We rent sewer inspection gear to contractors, and I want us to build our own pipe inspection crawler: a tethered robot that drives into round sewers and culverts and sends back video. We need about 150 a year. Renters are rough. They wrench the camera round by hand and set the machine on its nose in the manhole, so allow twice its own weight there. Our workshop has to swap a camera, worn running gear or a leaking seal quickly.

It must run in pipes from 400 mm to 2 m. The camera should sit on the pipe's centreline up to at least 650 mm, see all round the wall, tilt at least 90 degrees either way, and carry 0.5 kg of extras on its front. I want 25 m/min or better, and 120 N of pull for the tether. Keep it under 850 mm long, 350 mm wide and 28 kg. It goes down the manhole hanging by a handle, which must take twice its weight. It has to be IP68, in grit and sewage, down to 10 m of water. If the power is cut, the camera mustn't drop.

It plugs into our reel: 110 V, 250 W running, with a bulkhead socket that screws into an M20 x 1.5 thread and can be pulled with 1.5 kN. This is a premium product, so reliability comes before price, but I don't want money sunk in tooling. We have a normal machine shop, plus outside suppliers for castings, mouldings, sheet metal, gears, heat treatment, coating and electronics.

**Design reasoning**

**What the brief comes down to**

At about 24 kg the crawler weighs 235 N, so the handle and the nose must each take 470 N. A 120 N pull needs a friction of 120 / 235 = 0.51 with every loaded wheel driven. Seals, wheels and camera are wear parts and must come off from outside.

**1. Wheels, sized by the 400 mm pipe**

Tracks would grip well, but they pack with grit and scrub in a curved invert. I use four bought 2.50-4 pneumatic tyres, 220 mm across, on a 280 mm wheelbase and 234 mm track. In a 400 mm pipe they touch about 140 mm off centre, which puts the pipe's centre about 150 mm above the crawler's ground plane. The folded camera's axis is at 147 mm.

The belly clears the ground by 64 mm. On a ledge it could still ground between the axles, so a driven middle axle carries two solid wheels of 126 mm. They hang 47 mm above the floor and touch before the belly does.

**2. One motor a side, geared to three axles**

A motor for each wheel means more leads and gearboxes, and a chain needs tensioning. Five equal gears a side (module 1.25, 56 teeth) span the 70 mm centres exactly and turn all three axles the same way.

The 42 mm gearmotor is 96 mm long and can't lie across a 94 mm hull, so it lies lengthwise and drives through a 1.5:1 bevel pair. At the axle: 0.15 N m x 66 x 0.72 x 1.5 x 0.95 = 10 N m. Both sides pull 2 x 10 / 0.11 = 182 N.

Turning on the spot scrubs the tyres sideways. At a friction of 0.6 that takes 0.6 x 235 x 0.14 = 20 N m of yaw, or 84 N a side on the 0.234 m track, which is 9.3 N m. The rating covers it, and the peak is 20 N m.

The pinion shaft has its own ball and needle bearings, so the gearbox gives torque only.

**3. A hull that stays shut**

The hull is one aluminium billet, 380 x 94 x 97 mm, with a motor bay from above and a gear room in each flank. At 150 a year a casting would need patterns, and its pores could leak gas.

Hull, light head and camera are filled with nitrogen at 0.5 bar. The water adds 1 bar at 10 m, so no seal has more than about 0.5 bar across it.

Each axle runs in a twin-lip seal on a hardened sleeve. Sleeve and seal carrier come off from outside, and the carrier's own screws jack it out.

**4. A lift that keeps the camera level**

A single arm would tip the camera as it rises. A telescopic mast needs a sliding seal in grit. I use a parallelogram with 258 mm sides that folds flat over the deck. Through 50 degrees it raises the camera by 198 mm, to 345 mm.

Head, camera and extras are about 3.5 kg: 3.5 x 9.81 x 0.258 = 8.9 N m folded, and about 10 with the arms. A 15 W gearmotor turns a Tr12 x 2 screw, whose bronze nut pushes a 26 mm crank. It gives 700 N on at least 23.6 mm, or 16 N m. A worm wheel in this space would put that force on one or two teeth, while the nut spreads it over 12 turns. The screw's lead angle of 3.3 degrees locks it without power. The nut stops on the walls of its block at both ends.

Two 20 N gas springs take 1.3 N m when folded. They are weak on purpose, so while the crawler stands on its wheels the load on the nut doesn't change sign and the head doesn't float in the backlash.

**5. Seeing all round, and surviving hands**

A pan-and-tilt head has a dead zone. Endless roll through a slip ring plus 110 degrees of tilt either way has none round the pipe's wall. At full tilt the lens front clears the root of the fork by about 1 mm.

- Roll: a worm on a 32-tooth bronze wheel, 0.044 N m x 32 x 0.4 = 0.56 N m.
- Tilt: spur gears of 16, 34 and 56 teeth, 0.25 N m x 3.5 x 0.9 = 0.79 N m. I estimate up to 0.77 N m to break the seals loose with the extras on.

Each axis drives through a tolerance ring that slips when someone wrenches the camera, at 1.5 and 1.1 N m. Gravity and magnetic sensors find the angle again.

The camera leaves by one M27 nut. An index pin finds its slot 12 mm from home and the contacts meet at 4.5 mm, so they can't be crossed.

**6. Standing on its nose**

With 470 N on the camera's edge, 54 mm off the roll axis, the two roll bearings 15 mm apart see 470 x 54 / 15 = 1.7 kN, against a static rating of 2.55.

The same push acts up to 100 mm below the arms' front pivots. Folded, arm and link lie only 16.7 mm apart, so the links take 470 x 100 / 16.7 = 2.8 kN, or 1.4 kN each. A 14 x 6 mm link buckles at about 2.6 kN.

**7. Handle and tether**

The handle is an 8 mm rod of tempered stainless. Taking its 96 mm crossbar as simply supported, 470 x 96 / 4 / 50.3 = 224 MPa, and it yields at 600. A 6 mm rod would see 532 MPa and yield at a crawler of about 27 kg, which is too little margin above people's heads. The deck's ears are 16 mm thick round the rod, whose ends are turned down to M6 for the nuts. The tether socket screws into the hull's 13 mm tail wall.

**8. Power and leads**

An isolated converter in the hull makes 36 V for the wheel motors, and the main board makes 12 V and 3.3 V for the rest. Gap pads lead the board's heat into a tray and so into the hull. The head lead is a bought M12 cordset clipped to the right arm's inner face, with its slack under the bridge plate.

**Making it**

- Hull, covers, lift housing, arms, light head and camera bodies: milled 6061-T6. The outer ones are anodised.
- Axles, lift shaft, seal sleeves: turned 420 stainless; the sleeves are hardened and plunge ground.
- Camera coupling, spindle, trunnions, bushes: turned 303 stainless.
- Drive gears: hobbed C45, induction hardened. Roll wheel and tilt idler are bronze, the other tilt gears brass.
- Rim halves: spun steel, powder coated. Spinning needs only a mandrel.
- Middle tyres: rubber vulcanised on their hubs.
- Tray and bridge: laser-cut sheet.
- Bought: motors, bearings, seals, bevel gears, slip ring, zoom module, large tyres, connectors.

**Putting it together**

1. Converter, axles and bevel wheels go into the hull, then each drive on its bracket from above.
2. Gears, side covers, seal carriers and idler pins follow from the flanks.
3. Tray and main board go in.
4. The lift gearbox is built aside and screwed to the deck, which then closes the hull with eight screws. Spare lead lets it lift off again.
5. Arms, light head, links, head lead and bridge.
6. Camera, handle, seal sleeves and wheels. Then fill with nitrogen and watch the pressure for a day.

Three screws free a large wheel; its hub stays on the axle.

**Check against the brief**

- 400 mm pipe: met with the lift folded: next to the tyres, their rims reach furthest, sqrt(147^2 + 105^2) = 181 mm from the pipe's centre, of 200. 2 m pipe: it drives there, but light and picture are to be tested.
- Camera on centre to 650 mm: met, to about 725 mm. Above that it looks up from below centre.
- Tilt and all-round view: met, 110 degrees either way and endless roll.
- 0.5 kg of extras: met for carrying them; tilting them is to be tested. They screw to four M3 threads in the lens bezel, without which the camera's front would have no mount, and the lift has the torque. The tilt has it only while their centre stays within 15 mm of the lens front: 0.52 for the seals + 0.5 x 9.81 x 0.05 = 0.77 N m, of 0.79. They must be no wider than the bezel's 55 mm, to pass between the fork's prongs, and tilt with extras on may have to stop nearer 90 degrees.
- 25 m/min: met: 45.5 rpm x pi x 0.22 = 31.4, and about 29 in a 400 mm pipe, where the tyres run on their shoulders.
- 120 N pull: met by the motors at 182 N, or 161 N at the lower current given below; grip on slime is to be tested, and if it's too little, the tyres must change.
- Length and width: met, about 760 mm with the lens tilted and 312 mm over the tyre valves.
- 28 kg: met on an estimate of 24; to be weighed.
- Handle: to be tested. At the estimated 24 kg the margin on twice the weight is 600 / 224 = 2.7.
- Tether: the socket is rated for 1.5 kN; the hull's thread is to be pull-tested.
- 110 V, 250 W: not shown. The estimate of 264 - 22 = 242 W is only 3% under and is to be measured; if it's over, the wheel motors' limit must come down, as 120 N takes only about 1.7 A. At 2.6 A for each wheel motor the converter would give 36 V x 6.4 A = 230 W, and with its own losses and the tether's the reel would supply 110 V x 2.4 A = 264 W. So the controller holds each to 2.3 A on long runs, which saves 2 x 0.3 x 36 = 22 W. Turning on the spot takes 2.4 A, but only briefly.
- IP68 at 10 m: to be tested. The tyres' 1 bar only balances the water there, so they go soft; more pressure or a solid filling is still to be chosen.
- Nose load: met on paper when folded, **missed with the lift up**. Roll bearings and links hold. Each lift shaft bearing can see 1.2 kN folded, and with the lift up half of the 3.9 kN given below, about 2 kN. They are 6903s, good for 2.55 kN, seated in the lift housing itself; 6803s, good for 0.9 to 1.3 depending on the make, could dent. A push off to one side with the lift up comes close to 2.55 kN and is still to be checked, and the rest of the lift's drive isn't fit for that position.
- Camera holds without power: met for the lift: its screw runs back only at a friction under tan 3.3 = 0.058, and greased bronze on steel has about 0.1. The roll's worm and the tilt hold by friction, to be tested.
- Wrenching by hand: the slipping rings guard roll and tilt; to be tested.
- Quick swaps: one nut for the camera and three screws for a large wheel, but a middle wheel comes off only after the large ones beside it. An axle seal takes the wheel, hub nut and three carrier screws, then nitrogen and a day's watch, for which a quicker leak test must be found. Times are to be tested.
- Cost: not costed. Tooling is a spinning mandrel and a mould for the middle tyres, both still to be priced.

Weak spots, all still open:

- With the lift up, a 470 N push on the nose would put 470 x 196 / 23.6 = 3.9 kN on the screw, so the crawler must be folded before it is hoisted. After a power cut it can't be, so the screw, its bearings, the crank and the arms' keys and clamps must be made fit for that load. Their new sizes are still to be worked out; the model doesn't have them, and they must be in it before release.
- A sideways load above about 300 N at the camera's front overloads the roll bearings. They must be larger or further apart before release, unless the buyer, still to be asked, rules such a load out.
- The wheels have no parking brake. The crawler could run down a slope into someone when the power is cut, so a relay for each wheel motor on the main board then closes and shorts its windings. That slows turning wheels but can't lock them; how well that holds is to be tested, and if the crawler creeps, its motors need power-off brakes, which the model lacks.

design.py (build123d, millimetres) builds the pieces and their assembly, and ends with product, the parts list, where each made piece names the folder of its shop programs. Its other words: bodies: what moves as one, the first standing still; joins: how the copies of a body hold; joints: a tree, each at 0 in the pose drawn; stops: copies that meet at the end of a range; loops: pins that close a linkage; couples: gears, screws, belts and cables; rolls: how it runs on the floor; cables: drawn only; order: each copy with the way it comes from, and how far; show: about six seconds of the product at work; along: threaded on before the wire is fixed; yearly: how many are made in a year; spec: the ratings, loads, sizes and flows of such a product; drives: what moves each axis; tools: tool points with their payload. Part 1 of 4:

FILE: design.py
"""Tethered pipe inspection crawler: skid-steered tractor, parallelogram lift, light head, roll-and-tilt zoom camera.

x points forward, y left, z up. The left drive is the right one turned half round about z.
Pieces on an axle are built about z, with z counted from the crawler's centre plane.
"""
import math

from build123d import *


# ---------------------------------------------------------------- standards
X, Y, Z = Vector(1, 0, 0), Vector(0, 1, 0), Vector(0, 0, 1)
SIDES = (-1, 1)  # right, left
PITCH = {1.6: 0.35, 2: 0.4, 2.5: 0.45, 3: 0.5, 4: 0.7, 5: 0.8, 6: 1, 8: 1.25}
CLEAR = {1.6: 1.8, 2: 2.2, 2.5: 2.9, 3: 3.4, 4: 4.5, 5: 5.5, 6: 6.6}
SINK = {1.6: 3.4, 2: 4.3, 2.5: 5, 3: 6, 4: 8}
CAP_HEAD = {1.6: (3, 1.5), 2: (3.8, 1.5), 2.5: (4.5, 2), 3: (5.5, 2.5), 4: (7, 3)}  # ISO 4762: head, key
BUTTON_HEAD = {3: (5.7, 1.65, 2), 4: (7.6, 2.2, 2.5), 5: (9.5, 2.75, 3)}  # ISO 7380: head, height, key
BEARING = {6002: (15, 32, 9), 6001: (12, 28, 8), 6802: (15, 24, 5), 6803: (17, 26, 5), 6903: (17, 30, 7), 694: (4, 11, 4), 7901: (12, 24, 6), 708: (8, 22, 7)}
KEY_DEPTH = {2: 1.2, 3: 1.8, 4: 2.5, 5: 3}  # DIN 6885: depth of the keyseat for each width
GROOVE = {1.5: (2, 1.15), 2: (2.6, 1.5)}  # O-ring cord: groove width and depth
TURNING = 1.25  # depth of the groove where a 1.5 cord turns in a bore with 0.1 of play: 13% squeeze
SLIP, SPIGOT, FLOAT = 0.03, 0.05, 0.1  # play of a keyed seat and of a pilot; end play of a shaft
TIGHT, PRESS = 0.01, 0.03  # what an m5 journal is over size; interference of a pressed pin, bush or needle cup
DOWEL_SLOT = 2
WAVE = 0.5  # height of a tolerance ring as it is fitted
SEAT = {number: sizes[1] - TIGHT for number, sizes in BEARING.items()}  # M7 bores for the outer rings; the bearings have C3 play, as both rings sit tight

# ---------------------------------------------------------------- hull and wheel drives
AXLE_Z, AXLE_PITCH = 110, 140
AXLES = (-AXLE_PITCH, 0, AXLE_PITCH)
IDLERS = (-AXLE_PITCH / 2, AXLE_PITCH / 2)
HULL_X, HULL_Y, HULL_LOW, HULL_TOP = 190, 47, -46, 51  # about the middle axle
BAY_X, BAY_Y, BAY_FLOOR, BAY_R, WELL_X = 177, 25, -36, 12, 98  # motor bay, and the well between its two pedestals
GALLERY_Y, GALLERY_R, GALLERY_NECK = 36, 38, 12.5  # gear room in each flank
COVER_Y = 55
COVER_SCREWS = [(x * AXLE_PITCH / 4, z) for x in range(-5, 6, 2) for z in (-38.5, 38.5)]
COVER_DOWELS, COVER_DOWEL_D, COVER_DOWEL_DEPTH = [(183, 24), (-183, 24)], 5, 4.5
GEAR_M, GEAR_TEETH, GEAR_Y, GEAR_W = 1.25, 56, 37, 9
AXLE_TURN = [n * 360 / GEAR_TEETH for n in (37, 14, 33)]  # how each wheel stands, in whole teeth
INNER_BEARING, OUTER_BEARING, IDLER_BEARING, SEAL_Y = 26.5, 51, 38, 63
GEAR_SEAT, WHEEL_SEAT, WHEEL_Y, HUB_END, HUB_WASHER, AXLE_END, BEVEL_Y = 16, 15, 72, 87, 3, 101, 10
GEAR_KEY, WHEEL_KEY, BEVEL_KEY = (5, 12, 44), (5, 14, 79), (5, 14, 19.3)  # DIN 6885: width, length, middle
AXLE_SEAL, SLEEVE_Y, SLINGER = (22, 32, 7), OUTER_BEARING + BEARING[6002][2], (31, 1.5)
SLEEVE_NOSE, SLEEVE_CONE = 19.5, 2.7  # ISO 6194 lead-in of 25 degrees for the seal's lips: diameter and length
CARRIER_D, CARRIER_BORE, CARRIER_PCD, CARRIER_Y, CARRIER_RING = 54, 38, 46, 58, 52
BEVEL_M, BEVEL_TEETH, PINION_TEETH, BEVEL_FACE = 2, 24, 16, 10
BEVEL_GRUB, PINION_HUB, PINION_END, PINION_PIN = 23, 18, 34.5, (4, 30)  # diameters of the pinion's hub and pin; the rest are lengths from the cones' apex
MOTOR_D, MOTOR_L, MOTOR_PILOT, MOTOR_PCD, MOTOR_SHAFT, MOTOR_KEY = 42, 96, 25, 35, (8, 20), (3, 16, 11)
MOTOR_X, PINION_BEARING, POST_X, NEEDLES = 101, 104.5, 142.5, (10, 14, 10)  # the motor's face and the pinion shaft's two bearings
BRACKET_T, BRACKET_Y, BRACKET_Z, BRACKET_END, POST_R = 10, 21.5, 26, 174.5, 8.6
BASE_T, BASE_Y, BASE_NOTCH, BASE_CORNER, BASE_ROW = 7, 18.5, (166.5, -6), 6.5, 14.5  # the bracket's base, cut back for the bevel wheel and the bay's corner
BRACKET_SCREWS, BRACKET_DOWELS = [(121, BASE_ROW), (137, BASE_ROW), (150, BASE_ROW), (170.5, -BASE_ROW)], [(129, BASE_ROW), (169, 11.5)]
BRACKET_DOWEL_D = 4
BRACKET_THREAD = 16 - BASE_T  # how far the bracket's M4 x 16 screws go into the hull
CONVERTER, CONVERTER_X = (95, 36, 9.4), -48
CONVERTER_SCREWS = [(s * 44.5, s * -10) for s in SIDES]
TRAY_T, STANDOFF, BOARD_T = 2, 6, 1.6
TRAY_SCREWS = [(s * (MOTOR_X + BRACKET_T / 2), y) for s in SIDES for y in (-6, 6)]
TIE_SLOTS, SUPPLY_LANE = [(x, y) for x in (-150, -125, 125, 150) for y in (-20, 20)], 11
MAIN_BOARD, LEAD_SLOT = (200, 46), (40, 10)
MAIN_BOARD_SCREWS = [(x, y) for x in (-88, 0, 88) for y in (-16.5, 16.5)]
MAIN_PLUGS = {"tether": (-99, 0), "rear camera": (-99, 15), "stroke": (-99, -15), "left motor": (-26, 0), "right motor": (26, 0), "supply": (14, -15.8),
              "lift motor": (70, 0), "head": (84, 0)}
SOCKET_PEGS = [(x, y) for x in (-31, 31) for y in (-2.35, 2.35)]  # holes of the motors' sockets
BRIDGE_AT = 53  # the two motor bridges on that board
GAP_PAD, GAP_PADS = (20, 16, 4.5), [(-78, -5), (-BRIDGE_AT, 0), (BRIDGE_AT, 0)]  # squeezed to 4 under its 12 V converter and those bridges
TETHER_Z, VALVE_Z = 33, -15

# ---------------------------------------------------------------- wheels
TRACK_Y, TYRE_R, TYRE_W, LUGS = 117, 110, 63, 44
RIM_T, RIM_BORE, RIM_PCD = 1.5, 26, 72
RIM_DISH = [(45.5, RIM_T, 5), (49.3, 22, 7), (62.5, 26.5, 3), (63.6, 30.5)]  # r, z, bend radius: 4 inch bead seat
VALVE_HOLE_Z, VALVE_R = 11, 41.5
DISC_D, DISC_T, DISC_BORE, DISC_PCD = 50, 3, 17.5, 36
PILOT_ROOM = 0.7  # between the hub's pilot and the disc, so that the disc clamps the thinnest pair of rim halves
SMALL_HUB_D, SMALL_R, SMALL_Y, SMALL_LUGS = 82, 63, (63, 82), 24

# ---------------------------------------------------------------- deck and bail
DECK_Z, DECK_T, DECK_Y, DECK_FRONT = AXLE_Z + HULL_TOP, 12, 39, 184
DECK_SCREWS = [(x, y) for x in (-160, -20, 60, 150) for y in (-34, 34)]  # a key reaches them with the lift up
DECK_SEAL = (2 * BAY_X + 6, 2 * BAY_Y + 6, BAY_R + 3)
BAIL_D, BAIL_Y, BAIL_X, BAIL_RISE, BAIL_R = 8, 48, -332, 8, 16
EAR_T, EAR_Y, EAR_H, BAIL_END, BAIL_KNEE, BAIL_THREAD = 24, 56, 16, -157, -215, 12
BAIL_SHOULDER, BAIL_M = -172, 6  # where the rod steps down to its threaded ends, inside the ears
REBATE_END, REBATE_Y, REBATE_Z = -120, DECK_Y + 0.5, HULL_TOP - 3  # in the hull's top edges, so that a ring or socket 17 across goes on the bail's nuts
BAIL_GRUB_X = EAR_T / 2 - HULL_X

# ---------------------------------------------------------------- lift
LIFT_X, LIFT_Z, LIFT_RANGE = -73, 195, 50
REACH, DROP = (258, -2), (40, -17)  # sides of the parallelogram: along the arm, and from arm to link
ARM_FRONT = (LIFT_X + REACH[0], LIFT_Z + REACH[1])
LINK_REAR = (LIFT_X + DROP[0], LIFT_Z + DROP[1])
LINK_FRONT = (ARM_FRONT[0] + DROP[0], ARM_FRONT[1] + DROP[1])
BOX_Z = DECK_Z + DECK_T
BOX_REAR, BOX_FRONT, BOX_Y, BOX_H = -145, -26, 35, 44
NOSE_FRONT, NOSE_Y, NOSE_H, BOX_ROOF = 128, 26, 26, 3
BOX_PANEL, BOX_PANEL_DEPTH = (92, 40, 5.5), 0.6  # sunk panel in the roof
BOX_SEAL, BOX_SEAL_X = (266, 47, 8), -8.5
BOX_SCREWS = [(x, s * y) for x, y in ((-134.5, 14), (-10, 18.7), (45, 18.7), (100, 18.7)) for s in SIDES]
CONNECTOR_Z, CONNECTOR_THREAD, CABLE_PLUG_L = 208, 8, 40
SHAFT_D, CAP_D, CAP_BORE, CAP_PCD, CAP_T, LIFT_BEARING = 17, 43, 31, 36.6, 3, 23
CAP_RING, SHAFT_RING, LIFT_KEY, ARM_KEY = 32.5, 32.4, (5, 28, 0), (4, 8, 46)
ARM_SEAT, SHAFT_SEAL, SHAFT_NOSE = 16, (24, 4), (14, 1.8)  # the shaft's ends, their seals, and the ISO 6194 lead-in of 30 degrees
CRANK_R, CRANK_HUB, CRANK_TIP, CRANK_Y, FORK_Y, FORK_FLOOR = 26, 13.5, 8, 18.7, 12.7, 12
CRANK_ANGLE, CRANK_PIN, SHOE, SHOE_T, SHOE_Y = 90 + LIFT_RANGE / 2, (8, 10), 13, 4.2, 8.3  # the crank hangs plumb at half lift
LEAD_SCREW, SCREW_DROP, LIFT_NUT, NUT_WEB_Y = (12, 2), 25, (24, 25, 21), 8  # ISO 2904 Tr12 x 2
NUT_STROKE = 2 * CRANK_R * math.sin(math.radians(LIFT_RANGE / 2))
SHOE_STROKE = CRANK_R * (1 - math.cos(math.radians(LIFT_RANGE / 2)))
SCREW_REAR, SCREW_FRONT, THREAD_END, SHIM = -31, 38, 22, 0.5  # outer faces of the lead screw's bearings, the end of its thread, the shim that sets them
BLOCK_FRONT = SCREW_FRONT + SHIM
BLOCK_REAR, BLOCK_Y, BLOCK_LOW, BLOCK_Z, BLOCK_STOP, PLATE_T = -40, 19, -15, 14, 23, 5
BLOCK_FLOOR = -LIFT_NUT[2] / 2 - FLOAT
BLOCK_SCREWS, BLOCK_DOWELS = [(x, y) for x in (-27.5, 27.5) for y in (-15, 15)], [(-35.5, y) for y in (-14, 14)]
BLOCK_DOWEL_D, BLOCK_DOWEL_DEPTH = 5, 6
PLATE_SCREWS = [(y, z) for y in (-15.5, 15.5) for z in (-10, 10)]
LIFT_MOTOR_L, LIFT_MOTOR_PCD, LIFT_MOTOR_SHAFT, LIFT_MOTOR_KEY = 85, 23, (6, 19), (2, 10, 12)
SENSOR_EAR, SENSOR_SCREWS, STROKE_MAGNET = 2.5, (-15, 15), (6, 3)
ARM_Y, ARM_T, TIP_T, LINK_W, HOST_Y = 41, 10, 6, 14, 39
ARM_TOP, ARM_BOSS, ARM_TIP, TIP_STEP, ARM_BREAK = 29, 13.5, 8, 248.5, 0.5
CLAMP_X, CLAMP_TOP, CLAMP_LOW, SLIT = -18, 5.5, -9.5, 1.5
BRIDGE_X, BRIDGE_T = (101, 168), 1.5  # its screws, along the arm
CLIPS = [(162, 20), (192, 20)]  # cable clips inside the right arm
STRUT_EYE = (71, 16)  # on the arm
STRUT_TOP = (LIFT_X + STRUT_EYE[0], LIFT_Z + STRUT_EYE[1])
STRUT_FOOT, STRUT_LUG_Y = (116, 184), 29
PIVOT_D, BUSH_D, PIVOT_COLLAR, PIVOT_L, PIVOT_SCREW = 6, 8, 1.9, 9.1, 16
REAR_BEZEL, REAR_SCREWS = (58, 28, 6), [(y, z) for y in (-24, 24) for z in (-9, 9)]

# ---------------------------------------------------------------- light head, about the camera axis on its front face
HEAD_X, HEAD_Z, HEAD_T = 240, 147, 26
LAMP_Z, LAMP_PITCH, LOBE_R, WAIST_Y, SHOULDER_Z = 54, 27, 26, 33, 20
LAMPS = (-LAMP_PITCH, 0, LAMP_PITCH)
LAMP_D, BEZEL_T = 19.5, 3
BEZEL_SCREWS = [(y, z) for y in (-18.5, 18.5) for z in (-22, 22)] + [(-49, 0), (49, 0)]
LAMP_ROOM_R, LAMP_DEPTH, WINDOW_R, WINDOW_T, LAMP_SEAL_R = 15, 14.5, 19, 2, 17
LAMP_BOARD_SCREWS, LAMP_PLUG_Z, LAMP_PLUG_D, LAMP_PAD_T = [(-13.5, 9), (13.5, 9)], -9, 11, 0.5
LAMP_BOARD_X = LAMP_PAD_T - LAMP_DEPTH
YOKE_T, YOKE_EAR, YOKE_SEAL, HEAD_CONNECTOR_Z, HEAD_VALVE_Z = 5, 10, (33, 107, 9), 40, -15
YOKE_SCREWS = [(y, z) for y in (-23, 23) for z in (-50, 0, 50)]
SOCKET_D, SOCKET_T, SOCKET_PCD, SOCKET_PILOT, SOCKET_END = 55, 3, 48, 22, 20
NUT_THREAD, NUT_AF, NUT_X = (27, 1.5), 32, (8, 27)

# ---------------------------------------------------------------- camera, in the head's frame
COLLAR_D, COLLAR_X, COLLAR_PCD, COLLAR_RECESS = 43, 33, 38, 33.8
NECK_D, PLUG_X, INDEX_X, NECK_RINGS, ROLL_BEARINGS = 20, 1, 9.5, (3.5, 39.4), (42, 57)
GUIDE_D, GUIDE_X, SOCKET_SPIGOT, INDEX_SLOT, INDEX_HOLE = 20.8, 7, 6, 3.1, 2.98  # the index pin is pressed
INSERT_D, INSERT_RIB, INSERT_FLANGE, PLUG_L, SLIP_RING_D = 13, 2, 2, 6, 12.5  # inserts and slip ring are glued in
SPINDLE_END, SLIP_RING_X, ROLL_CLUTCH, ROLL_WHEEL_W, WHEEL_PASSAGE = 79, (57, 77), (66, 74), 5, 27
FRAME_REAR, NOTCH_X, FRAME_FRONT, PRONG_Y, FRAME_Y, FRAME_Z = 59, 90, 170, 28, 35, 34.5
POCKET_X, POCKET_Z, POCKET_R = (66, 87.5), 25.5, (5.5, 4)  # gear room of the frame; its rear corners follow the grooves of the cheeks' seals
CHEEK_Y, CHEEK_EDGE, CHEEK_SEAT = 54, 44, 42.5
CAMERA_BREAK, CAMERA_BLEND = 1.2, 2  # chamfer round the fork and both ends; radius on the prongs' tips and the cheeks' long edges
CHEEK_R = (FRAME_Z ** 2 + (CHEEK_Y - CHEEK_EDGE) ** 2) / (2 * (CHEEK_Y - CHEEK_EDGE))
CHEEK_SCREWS = [(x, z) for x in (63, 101, 140, 166) for z in (-31, 31)]
CHEEK_SEAL, CHEEK_ROOM, CHEEK_FLOOR = (102, 55, 8.5), (97, 50, 6), 47
CAMERA_MID, FILL_Y = (FRAME_REAR + FRAME_FRONT) / 2, 42.5
ROLL_M, ROLL_TEETH, ROLL_WORM_D, ROLL_WORM = 0.7, 32, 9.2, (73, 15.83)  # worm axis at x, z
ROLL_WHEEL_X, CIRCLIP_X = ROLL_WORM[0] - ROLL_WHEEL_W / 2, ROLL_WORM[0] + ROLL_WHEEL_W / 2  # the two faces of the teeth
ROLL_MOTOR_Y, ROLL_PLATE_Y, ROLL_WORM_GRUB, ROLL_LEG, ROLL_H, ROLL_FOOT, ROLL_EAR = 13.5, -10, 6.8, (79.5, 86.5), 10, 8, 2.4
ROLL_FOOT_SCREWS, ROLL_FOOT_DOWELS, ROLL_END_X, ROLL_END_SCREWS = (96.5, 104), (91, 109.5), 81.8, (-3, 3)
THRUST_JOURNAL, THRUST_SEAT = BEARING[694][0] - SLIP, BEARING[694][1] + SLIP  # both rings are bonded, so the bearing takes the worm's thrust either way
N20_SCREWS = (-4.5, 4.5)
TILT_X, TILT_RANGE, TILT_BEARING, TRUNNION_Y, TRUNNION_PCD = 135, 110, 34.5, (24, 44.5), 10
TRUNNION_NOSE, TRUNNION_HEAD, TRUNNION_WEB, TRUNNION_RINGS, TILT_CLUTCH = 16, 20, 40, (25.9, 32.8), (40.8, 43.8)
TILT_BUSH, TILT_BUSH_HEAD, TILT_BUSH_RING, TILT_SEAL, TILT_MAGNET = 31, 33, 32.5, (17, 23, 3), (32, 4)
TILT_M, TILT_TEETH, TILT_LINE, TILT_GEAR_Y, TILT_GEAR_W = 0.8, (56, 34, 16), 196, 38.5, 4  # gear, idler, pinion; the line of their centres
TILT_IDLER, TILT_MOTOR = [(TILT_X + r * math.cos(math.radians(TILT_LINE)), r * math.sin(math.radians(TILT_LINE)))
                          for r in (TILT_M * sum(TILT_TEETH[:2]) / 2, TILT_M * (sum(TILT_TEETH) + TILT_TEETH[1]) / 2)]
TILT_PLATE_T, TILT_PLATE_SCREWS, TILT_PLATE_DOWELS = 3, [(95, 15), (110, 15)], [(111, -19), (102.5, 15)]
TILT_GRUB_Y, TILT_HUB_Y, TILT_PINION_HUB, DOWEL_D, DOWEL_DEPTH = 44.5, 46.5, 10, 3, 4
TILT_MOTOR_D, TILT_MOTOR_L, TILT_MOTOR_SHAFT = 12, 58, (3, 11)
CAMERA_BOARD, CAMERA_BOARD_AT, CAMERA_BOARD_Y = (48, 33), (94, -7), 37
CAMERA_BOARD_SCREWS = [(0, -13), (20.5, -13), (14, 13)]
CAMERA_PLUGS = {"slip ring": (-11.5, 7), "tilt motor": (-12, -8), "roll motor": (-7, 12.5), "lens": (18, -3.5)}  # on that board
LENS_REAR, LENS_SPLIT, LENS_FRONT, LENS_Y, LENS_Z = -35, 23, 35, 27.5, 31.5  # about the tilt axis
LENS_ROOM, LENS_FLOOR, LENS_SEAL, GLASS_X = (41, 47, 6), -31, (45.4, 51.4, 8.2), 28
LENS_D, LENS_RING_D, GLASS_D = 31, 47, 38
LENS_SCREWS, LENS_DEEP_SCREWS = [(y, z) for y in (-14.8, 14.8) for z in (-29, 29)], [(0, -29), (0, 29)]
LENS_SEATS = (33.5, 29.5)
EXTRAS_SCREWS = [(y, z) for y in (-24, 24) for z in (-14, 14)]  # M3 threads in the lens bezel's front
PORTS = [(y, z) for y in (-15.7, 15.7) for z in (-18.5, 18.5)]
RING_PLUG, ZOOM_GLAND = (16.5, 10.5), (5.5, 0.75)
RING_BOARD_SCREWS, ZOOM_SCREWS = [(0, -21.3), (0, 21.3)], [(y, z) for y in (-10, 10) for z in (-12, 12)]


# ================================================================ features that many pieces share
def level(z):
    return Plane.XY.offset(z)


def across(x):
    """Sketch plane in y and z."""
    return Plane.YZ.offset(x)


def flank(y):
    """Sketch plane in x and z; it faces -y."""
    return Plane.XZ.offset(-y)


def polar(r, angle):
    return r * math.cos(math.radians(angle)), r * math.sin(math.radians(angle))


def bolt_circle(d, count, start=0):
    return [polar(d / 2, start + k * 360 / count) for k in range(count)]


def bore(mouths, way, *steps):
    """Stepped holes: each step is (diameter, depth from the mouth)."""
    with Locations(*[Plane(mouth, z_dir=way) for mouth in mouths]):
        for d, depth in steps:
            Cylinder(d / 2, depth, align=(Align.CENTER, Align.CENTER, Align.MIN), mode=Mode.SUBTRACT)


def tap(mouths, way, m, screw):
    """Blind tapped holes for screws that go in by `screw`: the thread runs on 1.6 pitches, the core as much again."""
    bore(mouths, way, (m, screw + 1.6 * PITCH[m]), (m - PITCH[m], screw + 3.2 * PITCH[m]))


def lead_in(mouths, way, d, size=0.5):
    with Locations(*[Plane(mouth, z_dir=way) for mouth in mouths]):
        Cone(d / 2 + size, d / 2, size, align=(Align.CENTER, Align.CENTER, Align.MIN), mode=Mode.SUBTRACT)


def dowel_seats(mouths, way, d, depth):
    """A reamed hole on the first dowel locates the piece. A slot on the second, along the line of the two, clocks it and takes up the scatter of their distance."""
    first, second = [Vector(mouth) for mouth in mouths]
    bore([first], way, (d, depth))
    with BuildSketch(Plane(second, x_dir=second - first, z_dir=way)) as slot:
        SlotCenterToCenter(DOWEL_SLOT, d + SLIP)
    extrude(slot.sketch, amount=depth, dir=way, mode=Mode.SUBTRACT)


def turn(*corners):
    """Revolves a section about z. A corner is (diameter, z) or (diameter, z, chamfer)."""
    spots, outline = [Vector(c[0] / 2, c[1]) for c in corners], []
    for k, (corner, spot) in enumerate(zip(corners, spots)):
        neighbours = (spots[k - 1], spots[(k + 1) % len(spots)])
        outline += [spot + (n - spot).normalized() * corner[2] for n in neighbours] if len(corner) > 2 else [spot]
    with BuildSketch(Plane.XZ) as section:
        Polygon(*outline, align=None)
    revolve(section.sketch, Axis.Z)


def ring_groove(d, middle, depth=GROOVE[1.5][1]):
    """Corners of the groove for a 1.5 cord in a spigot of diameter d, in the order of rising z."""
    width, root = GROOVE[1.5][0], round(d) - 2 * depth
    return (d, middle - width / 2), (root, middle - width / 2), (root, middle + width / 2), (d, middle + width / 2)


def clutch_groove(d, start, end):
    """Corners of the groove for a tolerance ring, likewise."""
    root = round(d) - 2 * WAVE
    return (d, start), (root, start), (root, end), (d, end)


def face_groove(plane, length, width, r, cord, way=-1):
    """Groove for an O-ring that lies on a rounded rectangle."""
    wide, deep = GROOVE[cord]
    with BuildSketch(plane) as groove:
        add(racetrack(length + wide, width + wide, r + wide / 2))
        add(racetrack(length - wide, width - wide, r - wide / 2), mode=Mode.SUBTRACT)
    extrude(groove.sketch, amount=deep, dir=plane.z_dir * way, mode=Mode.SUBTRACT)


def racetrack(length, width, r):
    with BuildSketch() as shape:
        if 2 * r < min(length, width) - 0.01:
            RectangleRounded(length, width, r)
        elif length > width:
            SlotOverall(length, width)
        else:
            Circle(r)
    return shape.sketch


def key_floor(d, width):
    """DIN 6885: radius of the keyseat's floor in a shaft of diameter d."""
    return d / 2 - KEY_DEPTH[width]


def keyseat(d, width, length, middle):
    with BuildSketch(across(key_floor(d, width))) as seat:
        with Locations((0, middle)):
            SlotOverall(length, width, rotation=90)
    extrude(seat.sketch, amount=width, dir=X, mode=Mode.SUBTRACT)


def keyway_top(d, width):
    return key_floor(d, width) + width + 0.3


def keyway(d, width, z0, z1):
    with Locations((0, 0, z0)):
        Box(keyway_top(d, width), width, z1 - z0, align=(Align.MIN, Align.CENTER, Align.MIN), mode=Mode.SUBTRACT)


def half_tooth(r, pitch_r, module, backlash):
    """Half the angle of a 20 degree involute tooth at radius r, in degrees."""
    base = pitch_r * math.cos(math.radians(20))
    involute = lambda radius: math.tan(a := math.acos(min(base / radius, 1))) - a
    return math.degrees((math.pi * module / 2 - backlash) / (2 * pitch_r) + involute(pitch_r) - involute(r))


def backlash(module):
    return 0.08 * module


def gear_outline(module, teeth, helix=0):
    """Involute gear with a tooth on +x."""
    across_m = module / math.cos(math.radians(helix))
    pitch_r = across_m * teeth / 2
    root, radii = pitch_r - 1.25 * module, [pitch_r + k * module for k in (-0.85, 0, 1)]
    halves = [half_tooth(r, pitch_r, across_m, backlash(module)) for r in radii]
    with BuildLine() as tooth:
        for s in SIDES:
            ThreePointArc(*[polar(r, s * h) for r, h in zip(radii, halves)])
        ThreePointArc(polar(radii[2], -halves[2]), (radii[2], 0), polar(radii[2], halves[2]))
        ThreePointArc(polar(radii[0], halves[0]), polar(root, 180 / teeth), polar(radii[0], 360 / teeth - halves[0]))
    with BuildSketch() as gear:
        make_face([edge.rotate(Axis.Z, k * 360 / teeth) for k in range(teeth) for edge in tooth.edges()])
    return gear.sketch


def tip_diameter(module, teeth, helix=0):
    return module * (teeth / math.cos(math.radians(helix)) + 2)


def toothed(module, teeth, z0, z1, helix=0):
    """Adds a toothed rim. A helix is right-handed, with a tooth on +x half way."""
    outline = gear_outline(module, teeth, helix).face()
    twist = math.degrees((z1 - z0) * math.sin(math.radians(helix)) / (module * teeth / 2))
    start = outline.rotate(Axis.Z, -twist / 2).translate((0, 0, z0))
    add(Solid.extrude_linear_with_rotation(start, (0, 0, z0), (0, 0, z1 - z0), twist) if helix else Solid.extrude(start, (0, 0, z1 - z0)))


def lead_angle(module, d):
    return math.degrees(math.asin(module / d))


def worm_lead(module, d):
    return math.pi * module / math.cos(math.radians(lead_angle(module, d)))


def worm_root_width(module, d):
    return worm_lead(module, d) / 2 + backlash(module) / 4 - 2.5 * module * math.tan(math.radians(20))


def cut_worm(module, d, turns):
    """A right-hand thread of 20 degrees; its groove crosses +x at z = 0."""
    lead, root, tip = worm_lead(module, d), d / 2 - 1.25 * module, d / 2 + 1.2 * module
    narrow = worm_root_width(module, d) / 2
    wide = narrow + (tip - root) * math.tan(math.radians(20))
    with BuildSketch(Plane.XZ) as section:
        Polygon((root, -narrow), (tip, -wide), (tip, wide), (root, narrow), align=None)
    with BuildLine() as path:
        Helix(lead, lead, d / 2)
    one_turn = sweep(section.sketch, path.line, is_frenet=True, mode=Mode.PRIVATE)
    for k in range(-turns, turns):
        add(Pos(0, 0, k * lead) * one_turn, mode=Mode.SUBTRACT)


def corners_near(sketch, *spots):
    return [sketch.vertices().sort_by_distance(spot)[0] for spot in spots]


def rim_edges(part, axis, at):
    """The outer edges of the flat faces that lie square to an axis at a coordinate."""
    faces = part.faces().filter_by(axis).filter_by_position(axis, at - 0.01, at + 0.01)
    return [edge for face in faces for edge in face.outer_wire().edges()]


# ================================================================ hull and wheel drives
def gallery(grow=0):
    """Outline of the gear room: five circles with rounded necks."""
    with BuildSketch() as room:
        with Locations(*[(x, 0) for x in AXLES + IDLERS]):
            Circle(GALLERY_R + grow)
        fillet([v for v in room.vertices() if abs(v.Y) > 1], GALLERY_NECK - grow)
    return room.sketch


def on_pedestals(points):
    return [(s * x, s * y, -BRACKET_Z) for s in SIDES for x, y in points]


def make_hull():
    """One billet: motor bay from above, a gear room in each flank. Origin on the middle axle."""
    with BuildPart() as hull:
        with BuildSketch(level(HULL_LOW)):
            RectangleRounded(2 * HULL_X, 2 * HULL_Y, 1.5)
        extrude(amount=HULL_TOP - HULL_LOW)
        with BuildSketch(level(REBATE_Z)):
            with Locations(*[(-HULL_X, s * (REBATE_Y + 15)) for s in SIDES]):
                RectangleRounded(2 * (HULL_X + REBATE_END), 30, 10.5)
        extrude(amount=HULL_TOP - REBATE_Z, mode=Mode.SUBTRACT)
        chamfer(rim_edges(hull, Axis.Z, HULL_TOP) + rim_edges(hull, Axis.Z, HULL_LOW), 1)
        for end, floor in ((BAY_X, -BRACKET_Z), (WELL_X, BAY_FLOOR)):
            with BuildSketch(level(floor)):
                RectangleRounded(2 * end, 2 * BAY_Y, BAY_R)
            extrude(amount=HULL_TOP - floor, mode=Mode.SUBTRACT)
        tap([(CONVERTER_X + x, y, BAY_FLOOR) for x, y in CONVERTER_SCREWS], -Z, 3, 4.6)
        tap(on_pedestals(BRACKET_SCREWS), -Z, 4, BRACKET_THREAD)
        bore(on_pedestals(BRACKET_DOWELS), -Z, (BRACKET_DOWEL_D, 6))
        face_groove(level(HULL_TOP), *DECK_SEAL, 2)
        tap([(x, y, HULL_TOP) for x, y in DECK_SCREWS], -Z, 4, 8)
        for s in SIDES:
            inward = Y * -s
            with BuildSketch(flank(s * HULL_Y)):
                add(gallery())
            extrude(amount=s * (HULL_Y - GALLERY_Y), mode=Mode.SUBTRACT)
            with BuildSketch(flank(s * HULL_Y)):
                add(gallery(2.5 + GROOVE[2][0] / 2))
                add(gallery(2.5 - GROOVE[2][0] / 2), mode=Mode.SUBTRACT)
            extrude(amount=s * GROOVE[2][1], mode=Mode.SUBTRACT)
            with BuildSketch(flank(s * IDLER_BEARING)):
                with Locations(*[(x, 0) for x in IDLERS]):
                    Circle(8.25)
            extrude(amount=s * (IDLER_BEARING - GALLERY_Y))
            bore([(x, s * IDLER_BEARING, 0) for x in IDLERS], inward, (12, 10))
            seats = [(x, s * GALLERY_Y, 0) for x in AXLES]
            bore(seats, inward, (SEAT[6002], GALLERY_Y - INNER_BEARING), (27, GALLERY_Y - BAY_Y))
            lead_in(seats, inward, SEAT[6002])
            tap([(x, s * HULL_Y, z) for x, z in COVER_SCREWS], inward, 4, 8)
            bore([(x, s * HULL_Y, z) for x, z in COVER_DOWELS], inward, (COVER_DOWEL_D, 6))
        bore([(-HULL_X, 0, TETHER_Z)], X, (20, HULL_X - BAY_X + 1))  # M20 x 1.5 tether socket
        bore([(-HULL_X, 0, VALVE_Z)], X, (8, 10), (7, HULL_X - BAY_X + 1))  # M8 x 1 fill valve
    return hull.part


CARRIER_SCREWS, CARRIER_JACKS = bolt_circle(CARRIER_PCD, 3, 90), bolt_circle(CARRIER_PCD, 3, 30)


def make_side_cover():
    with BuildPart() as cover:
        with BuildSketch(level(HULL_Y)):
            RectangleRounded(2 * HULL_X - 3, -2 * HULL_LOW - 2, 6)
        extrude(amount=COVER_Y - HULL_Y)
        chamfer(rim_edges(cover, Axis.Z, COVER_Y), 1)
        seats = [(x, 0, COVER_Y) for x in AXLES + IDLERS]
        bore(seats, -Z, (CARRIER_BORE, COVER_Y - HULL_Y))
        lead_in(seats, -Z, CARRIER_BORE, 1)
        tap([(x + u, v, z) for x, _, z in seats for u, v in CARRIER_SCREWS], -Z, 3, 5)
        bore([(x, y, COVER_Y) for x, y in COVER_SCREWS], -Z, (SINK[4], 4), (CLEAR[4], COVER_Y - HULL_Y))
        dowel_seats([(x, y, HULL_Y) for x, y in COVER_DOWELS], Z, COVER_DOWEL_D, COVER_DOWEL_DEPTH)
    return cover.part


WHEEL_KEYSEAT = (WHEEL_KEY[0], WHEEL_KEY[1] + WHEEL_KEY[0], WHEEL_KEY[2])  # it runs out at the axle's shoulder, for a square-ended key


def make_stub_axle(driven=False):
    """Runs in two 6002 bearings; a driven one goes on inward to carry the bevel wheel. The hub nut clamps hub, seal sleeve, outer bearing and gear against its collar."""
    journal, width = BEARING[6002][0] + TIGHT, BEARING[6002][2]
    gear, wheel, collar, shoulder = GEAR_SEAT - SLIP, WHEEL_SEAT - SLIP, INNER_BEARING + width, HUB_END - 1
    inner_end = [(0, BEVEL_Y), (wheel, BEVEL_Y, 0.3), (wheel, INNER_BEARING), (journal, INNER_BEARING + 0.5)] if driven else [(0, INNER_BEARING), (journal, INNER_BEARING, 0.5)]
    with BuildPart() as axle:
        turn(*inner_end, (journal, collar), (20, collar), (20, GEAR_Y), (gear, GEAR_Y), (gear, OUTER_BEARING - 0.2, 0.2),
             (journal, OUTER_BEARING - 0.2), (journal, SLEEVE_Y - 0.5), (wheel, SLEEVE_Y), (wheel, shoulder, 0.5),
             (6.2, shoulder), (6.2, shoulder + 2), (8, shoulder + 2), (8, AXLE_END, 0.9), (0, AXLE_END))
        keyseat(GEAR_SEAT, *GEAR_KEY)
        keyseat(WHEEL_SEAT, *WHEEL_KEYSEAT)
        if driven:
            keyseat(WHEEL_SEAT, *BEVEL_KEY)
    return axle.part


def make_drive_axle():
    return make_stub_axle(driven=True)


def make_axle_gear():
    with BuildPart() as gear:
        toothed(GEAR_M, GEAR_TEETH, GEAR_Y, GEAR_Y + GEAR_W)
        turn((0, GEAR_Y + GEAR_W), (28, GEAR_Y + GEAR_W), (28, OUTER_BEARING - 1, 0.5), (20, OUTER_BEARING - 1), (20, OUTER_BEARING), (0, OUTER_BEARING))
        bore([(0, 0, GEAR_Y)], Z, (GEAR_SEAT, OUTER_BEARING - GEAR_Y))
        lead_in([(0, 0, GEAR_Y)], Z, GEAR_SEAT)
        keyway(GEAR_SEAT, GEAR_KEY[0], GEAR_Y, OUTER_BEARING)
    return gear.part


def make_idler_gear():
    with BuildPart() as gear:
        toothed(GEAR_M, GEAR_TEETH, GEAR_Y, GEAR_Y + GEAR_W)
        mouth = [(0, 0, GEAR_Y + GEAR_W)]
        bore(mouth, -Z, (SEAT[6001], GEAR_Y + GEAR_W - IDLER_BEARING), (24, GEAR_W))
        lead_in(mouth, -Z, SEAT[6001])
    return gear.part


def make_seal_sleeve():
    """The axle seal's track, hardened and plunge ground, with a cone that opens the lips as it goes in.
    Its flange slings grit off the seal's mouth, and an O-ring in its inner end seals it on the axle."""
    track, (slinger, thick), (wide, deep) = AXLE_SEAL[0], SLINGER, GROOVE[1.5]
    with BuildPart() as sleeve:
        turn((WHEEL_SEAT + 2 * deep, SLEEVE_Y, 0.2), (SLEEVE_NOSE, SLEEVE_Y), (track, SLEEVE_Y + SLEEVE_CONE), (track, WHEEL_Y - thick, 0.4), (slinger, WHEEL_Y - thick),
             (slinger, WHEEL_Y, 0.3), (WHEEL_SEAT, WHEEL_Y), (WHEEL_SEAT, SLEEVE_Y + wide), (WHEEL_SEAT + 2 * deep, SLEEVE_Y + wide))
    return sleeve.part


def make_bearing_carrier():
    """Holds an axle's outer bearing and its 22 x 32 x 7 seal. Its own screws, put in the three tapped holes, jack it off."""
    spigot, seat, start, end = CARRIER_BORE - SPIGOT, SEAT[6002], HULL_Y + 1.5, WHEEL_Y - 1
    shoulder, seal = SLEEVE_Y + FLOAT, AXLE_SEAL[1]
    with BuildPart() as carrier:
        turn((seat, start, 0.5), (spigot, start, 0.8), *ring_groove(spigot, CARRIER_RING), (spigot, COVER_Y), (CARRIER_D, COVER_Y), (CARRIER_D, CARRIER_Y, 0.5),
             (37, CARRIER_Y), (37, end, 1), (seal, end, 0.4), (seal, SEAL_Y), (27, SEAL_Y), (27, shoulder), (seat, shoulder))
        bore([(x, y, CARRIER_Y) for x, y in CARRIER_SCREWS], -Z, (CLEAR[3], CARRIER_Y - COVER_Y))
        bore([(x, y, CARRIER_Y) for x, y in CARRIER_JACKS], -Z, (3, CARRIER_Y - COVER_Y))
    return carrier.part


def make_idler_pin():
    """Flanged pin: it closes the cover, carries the idler's bearing and ends in the hull. Its cone picks up the idler, which hangs between its two neighbours."""
    spigot, (journal, _, width), start = CARRIER_BORE - SPIGOT, BEARING[6001], HULL_Y + 1.5
    with BuildPart() as pin:
        turn((0, IDLER_BEARING - 9.5), (journal - SLIP, IDLER_BEARING - 9.5, 2.5), (journal - SLIP, IDLER_BEARING - 1), (journal, IDLER_BEARING - 0.5), (journal, IDLER_BEARING + width),
             (16.5, IDLER_BEARING + width), (16.5, start), (spigot, start, 0.8), *ring_groove(spigot, CARRIER_RING), (spigot, COVER_Y),
             (CARRIER_D, COVER_Y), (CARRIER_D, CARRIER_Y, 0.5), (0, CARRIER_Y))
        bore([(x, y, CARRIER_Y) for x, y in CARRIER_SCREWS], -Z, (CLEAR[3], CARRIER_Y - COVER_Y))
        bore([(x, y, CARRIER_Y) for x, y in CARRIER_JACKS], -Z, (3, CARRIER_Y - COVER_Y))
    return pin.part


def make_motor_bracket():
    """Carries a gearmotor and both bearings of its pinion shaft, and is screwed and dowelled to its pedestal from above; origin as the hull's."""
    front, top, (notch_x, notch_y) = MOTOR_X + BRACKET_T, BASE_T - BRACKET_Z, BASE_NOTCH
    with BuildPart() as bracket:
        with BuildSketch(level(-BRACKET_Z)) as base:
            Polygon((MOTOR_X, -BRACKET_Y), (front, -BRACKET_Y), (front, notch_y), (notch_x, notch_y), (notch_x, -BASE_Y), (BRACKET_END, -BASE_Y),
                    (BRACKET_END, BASE_Y - BASE_CORNER), (BRACKET_END - BASE_CORNER, BASE_Y), (front, BASE_Y), (front, BRACKET_Y), (MOTOR_X, BRACKET_Y), align=None)
            fillet(corners_near(base, (front, notch_y), (notch_x, notch_y), (notch_x, -BASE_Y)), 3)
            fillet(corners_near(base, (front, BASE_Y)), 2.5)
            fillet(base.vertices().group_by(Axis.X)[-1], 4)
        extrude(amount=BASE_T)
        with BuildSketch(across(MOTOR_X)):
            Rectangle(2 * BRACKET_Y, 2 * BRACKET_Z)
        extrude(amount=BRACKET_T)
        with BuildSketch(across(POST_X)) as post:
            Circle(POST_R)
            with Locations((notch_y, top)):
                Rectangle(POST_R - notch_y, -top, align=Align.MIN)
            fillet(corners_near(post, (notch_y, notch_y)), 3)
        extrude(amount=NEEDLES[2])
        mouth, seat = [(MOTOR_X, 0, 0)], PINION_BEARING + BEARING[6802][2] - MOTOR_X
        bore(mouth, X, (MOTOR_PILOT, 3), (SEAT[6802], seat), (21, BRACKET_T), (NEEDLES[1] - PRESS, BRACKET_END - MOTOR_X))
        lead_in(mouth, X, MOTOR_PILOT)
        lead_in([(POST_X + NEEDLES[2], 0, 0)], -X, NEEDLES[1] - PRESS, 0.3)
        bore([(MOTOR_X, y, z) for y, z in bolt_circle(MOTOR_PCD, 4, 45)], X, (CLEAR[4], BRACKET_T))
        bore([(x, y, top) for x, y in BRACKET_SCREWS], -Z, (CLEAR[4], BASE_T))
        dowel_seats([(x, y, top) for x, y in BRACKET_DOWELS], -Z, BRACKET_DOWEL_D, BASE_T)
        tap([(x, y, BRACKET_Z) for x, y in TRAY_SCREWS if x > 0], -Z, 3, 6)
    return bracket.part


PINION_TAIL, PINION_SOCKET = PINION_BEARING - 1 - AXLE_PITCH, MOTOR_X + MOTOR_SHAFT[1] + 0.5 - AXLE_PITCH
PINION_KEYWAY = MOTOR_X + MOTOR_KEY[2] + (MOTOR_KEY[1] - MOTOR_KEY[0]) / 2 - AXLE_PITCH


def make_pinion_shaft():
    """Takes the bevel pinion's side load on a ball and a needle bearing, so that the gearmotor, keyed into its tail, gives torque only; origin at the cones' apex."""
    journal, nose, seat, step = BEARING[6802][0], NEEDLES[0] - TIGHT, PINION_BEARING - AXLE_PITCH, POST_X - 2 - AXLE_PITCH
    with BuildPart() as shaft:
        turn((0, PINION_TAIL), (17, PINION_TAIL), (17, seat), (journal, seat), (journal, PINION_SOCKET + 0.5, 0.3), (12, PINION_SOCKET + 0.5), (12, step - 1), (nose, step),
             (nose, PINION_END, 0.5), (0, PINION_END))
        bore([(0, 0, PINION_TAIL)], Z, (MOTOR_SHAFT[0] + SLIP, PINION_SOCKET - PINION_TAIL))
        lead_in([(0, 0, PINION_TAIL)], Z, MOTOR_SHAFT[0] + SLIP)
        keyway(MOTOR_SHAFT[0], MOTOR_KEY[0], PINION_TAIL, PINION_KEYWAY)
        bore([(0, 0, PINION_KEYWAY)], X, (MOTOR_KEY[0] + 1, journal))  # run-out of the keyway
        bore([(0, -nose / 2, PINION_PIN[1])], Y, (PINION_PIN[0], nose))
    return shaft.part


def make_board_tray():
    """Closes the whole bay over the bevel gears, and leads the main board's heat by the motor brackets into the hull; the leads' spare lengths lie on it, tied through its slots."""
    with BuildPart() as tray:
        with BuildSketch():
            RectangleRounded(2 * BAY_X - 2, 2 * BAY_Y - 2, BAY_R - 1)
            SlotOverall(*LEAD_SLOT, mode=Mode.SUBTRACT)
            with Locations((-7, SUPPLY_LANE)):
                SlotOverall(14, 5, mode=Mode.SUBTRACT)
            with Locations(*TIE_SLOTS):
                SlotOverall(7, 3.2, mode=Mode.SUBTRACT)
        extrude(amount=TRAY_T)
        bore([(x, y, 0) for x, y in TRAY_SCREWS], Z, (CLEAR[3], TRAY_T))
        bore([(x, y, 0) for x, y in MAIN_BOARD_SCREWS], Z, (4.2, TRAY_T))
    return tray.part


def bare_board(outline, screws, hole_d):
    with BuildPart() as board:
        extrude(outline, amount=BOARD_T)
        bore([(x, y, 0) for x, y in screws], Z, (hole_d, BOARD_T))
    return board.part


def make_main_board():
    with BuildSketch() as outline:
        RectangleRounded(*MAIN_BOARD, 2)
        SlotOverall(*LEAD_SLOT, mode=Mode.SUBTRACT)
        with Locations(*SOCKET_PEGS):
            Circle(1.5, mode=Mode.SUBTRACT)
    return bare_board(outline.sketch, MAIN_BOARD_SCREWS, 3.2)


# ================================================================ wheels
DISC_SCREWS, RIM_BOLTS = bolt_circle(DISC_PCD, 3), bolt_circle(RIM_PCD, 4, 45)


def make_wheel_hub():
    """Keyed extension that carries a large wheel clear of the small one."""
    face, spigot = TRACK_Y - RIM_T, RIM_BORE - 0.5
    end = TRACK_Y + RIM_T - PILOT_ROOM
    with BuildPart() as hub:
        turn((WHEEL_SEAT, WHEEL_Y, 0.3), (34, WHEEL_Y, 1), (34, face - 14), (DISC_D, face - 10), (DISC_D, face, 0.5), (spigot, face), (spigot, end, 0.3),
             (21, end), (21, HUB_END), (WHEEL_SEAT, HUB_END))
        keyway(WHEEL_SEAT, WHEEL_KEY[0], WHEEL_Y, HUB_END)
        tap([(x, y, face) for x, y in DISC_SCREWS], -Z, 4, 6)
    return hub.part


def make_hub_disc():
    with BuildPart() as disc:
        turn((DISC_BORE, 0), (DISC_D, 0), (DISC_D, DISC_T, 0.4), (DISC_BORE, DISC_T, 0.4))
        bore([(x, y, 0) for x, y in DISC_SCREWS], Z, (CLEAR[4], DISC_T))
    return disc.part


def rim_line(start=RIM_BORE / 2):
    """The dish of a rim half as seen from outside, in r and z."""
    with BuildLine() as dish:
        FilletPolyline((start, RIM_T), *[p[:2] for p in RIM_DISH], radius=[p[2] for p in RIM_DISH[:-1]])
    return dish.wire()


def rim_back(start=RIM_BORE / 2):
    """The face of a rim half that the tyre lies on."""
    return rim_line(start).offset_2d(RIM_T, side=Side.RIGHT, closed=False)


def make_rim_half():
    """Spun dish; z = 0 is where the two halves meet."""
    face, back = rim_line(), rim_back()
    with BuildPart() as rim:
        with BuildSketch(Plane.XZ):
            with BuildLine():
                add([face, back])
                for end in (face @ 0, face @ 1):
                    Line(end, back.vertices().sort_by_distance(end)[0])
            make_face()
        revolve(axis=Axis.Z)
        bore([(x, y, 0) for x, y in RIM_BOLTS], Z, (CLEAR[6], 2 * RIM_T))
        bore([(x, y, 0) for x, y in DISC_SCREWS], Z, (CLEAR[4], 2 * RIM_T))
        bore([(VALVE_R, 0, VALVE_HOLE_Z)], X, (8, 10))
    return rim.part


def make_small_hub():
    inner, outer = SMALL_Y
    with BuildPart() as hub:
        turn((WHEEL_SEAT, WHEEL_Y, 0.3), (60, WHEEL_Y), (60, inner, 1), (SMALL_HUB_D, inner), (SMALL_HUB_D, outer), (28, HUB_END), (WHEEL_SEAT, HUB_END))
        keyway(WHEEL_SEAT, WHEEL_KEY[0], WHEEL_Y, HUB_END)
    return hub.part


def make_small_tyre():
    """Solid rubber, vulcanised on its hub; the shoulder slopes to sit in a pipe's invert."""
    inner, outer = SMALL_Y
    with BuildPart() as tyre:
        turn((SMALL_HUB_D, inner), (2 * SMALL_R, inner), (2 * SMALL_R - 1, inner + 7), (2 * SMALL_R - 12, outer - 3), (2 * SMALL_R - 24, outer), (SMALL_HUB_D, outer))
        with BuildSketch(level(inner + 3)):
            with PolarLocations(SMALL_R - 2, SMALL_LUGS):
                SlotOverall(20, 4.5, rotation=-35)
        extrude(amount=outer - inner, mode=Mode.SUBTRACT)
    return tyre.part


# ================================================================ deck and bail
def lift_opening():
    """Opening in the deck and under the lift housing: screw block behind, motor in front."""
    with BuildSketch() as opening:
        with Locations((LIFT_X, 0)):
            RectangleRounded(110, 2 * BLOCK_Y + 3, 5.5)
        with Locations((40, 0)):
            RectangleRounded(130, 30, 5.5)
    return opening.sketch

def make_deck():
    with BuildPart() as deck:
        with BuildSketch() as outline:
            with Locations((-HULL_X, 0)):
                Rectangle(HULL_X + DECK_FRONT, 2 * DECK_Y, align=(Align.MIN, Align.CENTER))
                Rectangle(EAR_T, 2 * EAR_Y, align=(Align.MIN, Align.CENTER))
            fillet(outline.vertices().group_by(Axis.X)[-1], 8)
            fillet(corners_near(outline, *[(EAR_T - HULL_X, s * DECK_Y) for s in SIDES]), 2)
            add(lift_opening(), mode=Mode.SUBTRACT)
        extrude(amount=DECK_T)
        with BuildSketch():
            with Locations(*[(-HULL_X, s * BAIL_Y) for s in SIDES]):
                Rectangle(EAR_T, EAR_H, align=(Align.MIN, Align.CENTER))
        extrude(amount=EAR_H)
        face_groove(level(DECK_T).shift_origin((BOX_SEAL_X, 0, DECK_T)), *BOX_SEAL, 2)
        bore([(x, y, DECK_T) for x, y in DECK_SCREWS], -Z, (SINK[4], 4), (CLEAR[4], DECK_T))
        bore([(x, y, 0) for x, y in BOX_SCREWS], Z, (CLEAR[4], DECK_T))
        bore([(-HULL_X, s * BAIL_Y, EAR_H / 2) for s in SIDES], X, (BAIL_D + 0.4, BAIL_SHOULDER + HULL_X), (BAIL_M + 0.4, EAR_T))
        for s in SIDES:
            bore([(BAIL_GRUB_X, s * EAR_Y, EAR_H / 2)], Y * -s, (4, EAR_Y - BAIL_Y))
    return deck.part


BAIL_PATH = [(BAIL_SHOULDER, -BAIL_Y, 0), (BAIL_KNEE, -BAIL_Y, 0), (BAIL_X, -BAIL_Y, BAIL_RISE), (BAIL_X, BAIL_Y, BAIL_RISE), (BAIL_KNEE, BAIL_Y, 0), (BAIL_SHOULDER, BAIL_Y, 0)]


def make_bail():
    """Lowering handle and guard of the tether plug. Its plain shanks take the bending in the deck's ears, and nuts on its M6 ends the pull."""
    with BuildPart() as bail:
        with BuildLine() as path:
            FilletPolyline(*BAIL_PATH, radius=BAIL_R)
        with BuildSketch(Plane(BAIL_PATH[0], z_dir=-X)):
            Circle(BAIL_D / 2)
        sweep(path=path.line)
        with Locations(*[Plane((BAIL_SHOULDER, s * BAIL_Y, 0), z_dir=X) for s in SIDES]):
            Cylinder(BAIL_M / 2, BAIL_END - BAIL_SHOULDER, align=(Align.CENTER, Align.CENTER, Align.MIN))
    return bail.part


# ================================================================ lift
CAP_SCREWS = bolt_circle(CAP_PCD, 3, 90)


def pivot_seat(mouth, way, through=None):
    """Pilot for a pivot sleeve, with the M4 thread under it."""
    bore([mouth], way, (PIVOT_D, 2))
    if through:
        bore([mouth], way, (4, through))
    else:
        tap([mouth], way, 4, PIVOT_SCREW - PIVOT_L)


def make_lift_housing():
    """Case of the crank and its lead screw, with the motor's cover in front of it, hollowed from below."""
    shaft_z, pad = LIFT_Z - BOX_Z, LIFT_Z - SCREW_DROP + BLOCK_Z - BOX_Z
    with BuildPart() as box:
        with BuildSketch():
            with Locations((BOX_FRONT - 10, 0)):
                RectangleRounded(NOSE_FRONT - BOX_FRONT + 10, 2 * NOSE_Y, 5, align=(Align.MIN, Align.CENTER))
        extrude(amount=NOSE_H)
        chamfer(rim_edges(box, Axis.Z, NOSE_H), 1)
        with BuildSketch():
            with Locations((BOX_REAR, 0)):
                RectangleRounded(BOX_FRONT - BOX_REAR, 2 * BOX_Y, 3, align=(Align.MIN, Align.CENTER))
        extrude(amount=BOX_H)
        chamfer(rim_edges(box, Axis.Z, BOX_H), 1.5)
        with BuildSketch(level(BOX_H)):
            with Locations(((BOX_REAR + BOX_FRONT) / 2, 0)):
                RectangleRounded(*BOX_PANEL)
        extrude(amount=-BOX_PANEL_DEPTH, mode=Mode.SUBTRACT)
        for (x, z), y in ((LINK_REAR, HOST_Y), (STRUT_FOOT, STRUT_LUG_Y)):
            with BuildSketch():
                with Locations((x, 0)):
                    RectangleRounded(14, 2 * y, 1.5)
            extrude(amount=z - BOX_Z + 6)
            for s in SIDES:
                pivot_seat((x, s * y, z - BOX_Z), Y * -s)
        extrude(lift_opening(), amount=pad, dir=Z, mode=Mode.SUBTRACT)
        with BuildSketch():
            with Locations((33, 0)):
                RectangleRounded(144, 30, 5.5)
        extrude(amount=NOSE_H - BOX_ROOF, mode=Mode.SUBTRACT)
        with BuildSketch():
            with Locations((LIFT_X, 0)):
                RectangleRounded(40, 2 * BLOCK_Y + 3, 5.5)
            with Locations((LIFT_X - 8, 0)):
                RectangleRounded(94, 18, 5.5)
        extrude(amount=BOX_H - BOX_ROOF, mode=Mode.SUBTRACT)
        tap([(x, y, 0) for x, y in BOX_SCREWS], Z, 4, 8)
        tap([(LIFT_X + x, y, pad) for x, y in BLOCK_SCREWS], Z, 4, 7)
        bore([(LIFT_X + x, y, pad) for x, y in BLOCK_DOWELS], Z, (BLOCK_DOWEL_D, 5))
        for s in SIDES:
            mouth = [(LIFT_X, s * BOX_Y, shaft_z)]
            seat, shoulder = BEARING[6903][1], LIFT_BEARING + BEARING[6903][2]  # the lift bearing slides in its seat (H7)
            bore(mouth, Y * -s, (CAP_BORE, BOX_Y - shoulder), (seat, BOX_Y - BLOCK_Y))
            lead_in([(LIFT_X, s * shoulder, shaft_z)], Y * -s, seat, 0.3)
            lead_in(mouth, Y * -s, CAP_BORE)
            tap([(LIFT_X + x, s * BOX_Y, shaft_z + z) for x, z in CAP_SCREWS], Y * -s, 3, 5)
        bore([(BOX_REAR, 0, shaft_z)], X, (14, 20))  # rear camera
        tap([(BOX_REAR, y, shaft_z + z) for y, z in REAR_SCREWS], X, 3, 6)
        bore([(BOX_FRONT, 0, CONNECTOR_Z - BOX_Z)], -X, (12, 12))  # M12 x 1.5 for the head cable's connector
    return box.part


def make_lift_shaft():
    """Steps down outside each bearing seat, so that the bearings pass clear over the seals' tracks and the O-rings' grooves."""
    end, step, (nose, cone) = ARM_Y + ARM_T, LIFT_BEARING + BEARING[6903][2], SHAFT_NOSE
    outer_end = [(SHAFT_D, step), (ARM_SEAT, step + cone / 2), *ring_groove(ARM_SEAT, SHAFT_RING, TURNING), (ARM_SEAT, end - cone), (nose, end), (0, end)]
    with BuildPart() as shaft:
        turn(*[(d, -z) for d, z in reversed(outer_end)], (SHAFT_D, CRANK_Y), (19.8, CRANK_Y), (19.8, LIFT_BEARING), (SHAFT_D, LIFT_BEARING), *outer_end)
        keyseat(SHAFT_D, *LIFT_KEY)
        for s in SIDES:
            keyseat(ARM_SEAT, *ARM_KEY[:2], s * ARM_KEY[2])
            tap([(0, 0, s * end)], Z * -s, 5, 8.5)
    return shaft.part


def make_lift_crank():
    """Forked lever on the lift shaft; it points along x, and its two pins reach into the nut's shoes."""
    lean = math.degrees(math.acos((CRANK_HUB - CRANK_TIP) / CRANK_R))
    with BuildPart() as crank:
        with BuildSketch():
            Circle(CRANK_HUB)
            with Locations((CRANK_R, 0)):
                Circle(CRANK_TIP)
            Polygon(polar(CRANK_HUB, -lean), *[Vector(CRANK_R, 0) + Vector(polar(CRANK_TIP, s * lean)) for s in SIDES], polar(CRANK_HUB, lean), align=None)
            Circle(SHAFT_D / 2, mode=Mode.SUBTRACT)
            Polygon(*crank_keyway(), align=None, mode=Mode.SUBTRACT)
        extrude(amount=CRANK_Y, both=True)
        with Locations((FORK_FLOOR, 0, 0)):
            Box(CRANK_R, 2 * CRANK_HUB, 2 * FORK_Y, align=(Align.MIN, Align.CENTER, Align.CENTER), mode=Mode.SUBTRACT)
        bore([(CRANK_R, 0, -CRANK_Y)], Z, (CRANK_PIN[0] - PRESS, 2 * CRANK_Y))
        lead_in([(0, 0, CRANK_Y)], -Z, SHAFT_D)
    return crank.part


def crank_keyway():
    """Corners of the keyway, which lies along the arms."""
    top, half = keyway_top(SHAFT_D, LIFT_KEY[0]), LIFT_KEY[0] / 2
    return [Vector(corner).rotate(Axis.Z, -CRANK_ANGLE) for corner in ((0, -half), (top, -half), (top, half), (0, half))]


def make_crank_shoe():
    """Turns on a crank pin and slides in a groove of the nut."""
    with BuildPart() as shoe:
        with BuildSketch():
            RectangleRounded(SHOE, SHOE, 1)
        extrude(amount=SHOE_T)
        bore([(0, 0, 0)], Z, (CRANK_PIN[0] + SLIP, SHOE_T))
    return shoe.part


def make_lift_nut():
    """Its end faces are the lift's two stops; origin on the screw's axis."""
    length, width, height = LIFT_NUT
    with BuildPart() as nut:
        Box(length, width, height)
        for s in SIDES:
            with Locations((0, s * (NUT_WEB_Y + width / 2), 0)):
                Box(SHOE + SPIGOT, width, height, mode=Mode.SUBTRACT)
        bore([(-length / 2, 0, 0)], X, (LEAD_SCREW[0], length))
        bore([(0, 0, -height / 2)], Z, (STROKE_MAGNET[0] + 2 * SPIGOT, STROKE_MAGNET[1]))
    return nut.part


def spacer_tube(length):
    with BuildPart() as spacer:
        turn((SHAFT_D + 0.1, 0, 0.3), (19.8, 0), (19.8, length), (SHAFT_D + 0.1, length, 0.3))
    return spacer.part


def make_lift_spacer():
    return spacer_tube(LIFT_BEARING - CRANK_Y - FLOAT)


def make_shaft_cap():
    """Closes the lift housing over a 6903 bearing, whose outer ring it holds, and slides with a cone of 30 degrees over the shaft's O-ring."""
    spigot, land, shoulder, end = CAP_BORE - SPIGOT, ARM_SEAT + 0.1, LIFT_BEARING + BEARING[6903][2], BOX_Y + CAP_T
    seal, width = SHAFT_SEAL
    with BuildPart() as cap:
        turn((26, shoulder), (spigot, shoulder, 0.8), *ring_groove(spigot, CAP_RING), (spigot, BOX_Y), (CAP_D, BOX_Y), (CAP_D, end, 0.4),
             (seal, end, 0.4), (seal, end - width), (land, end - width), (land, shoulder + 1.2), (land + 1, shoulder + 0.3), (26, shoulder + 0.3))
        bore([(x, y, end) for x, y in CAP_SCREWS], -Z, (CLEAR[3], CAP_T))
    return cap.part


SCREW_SOCKET = BLOCK_FRONT + PLATE_T - LIFT_MOTOR_SHAFT[1] - 1
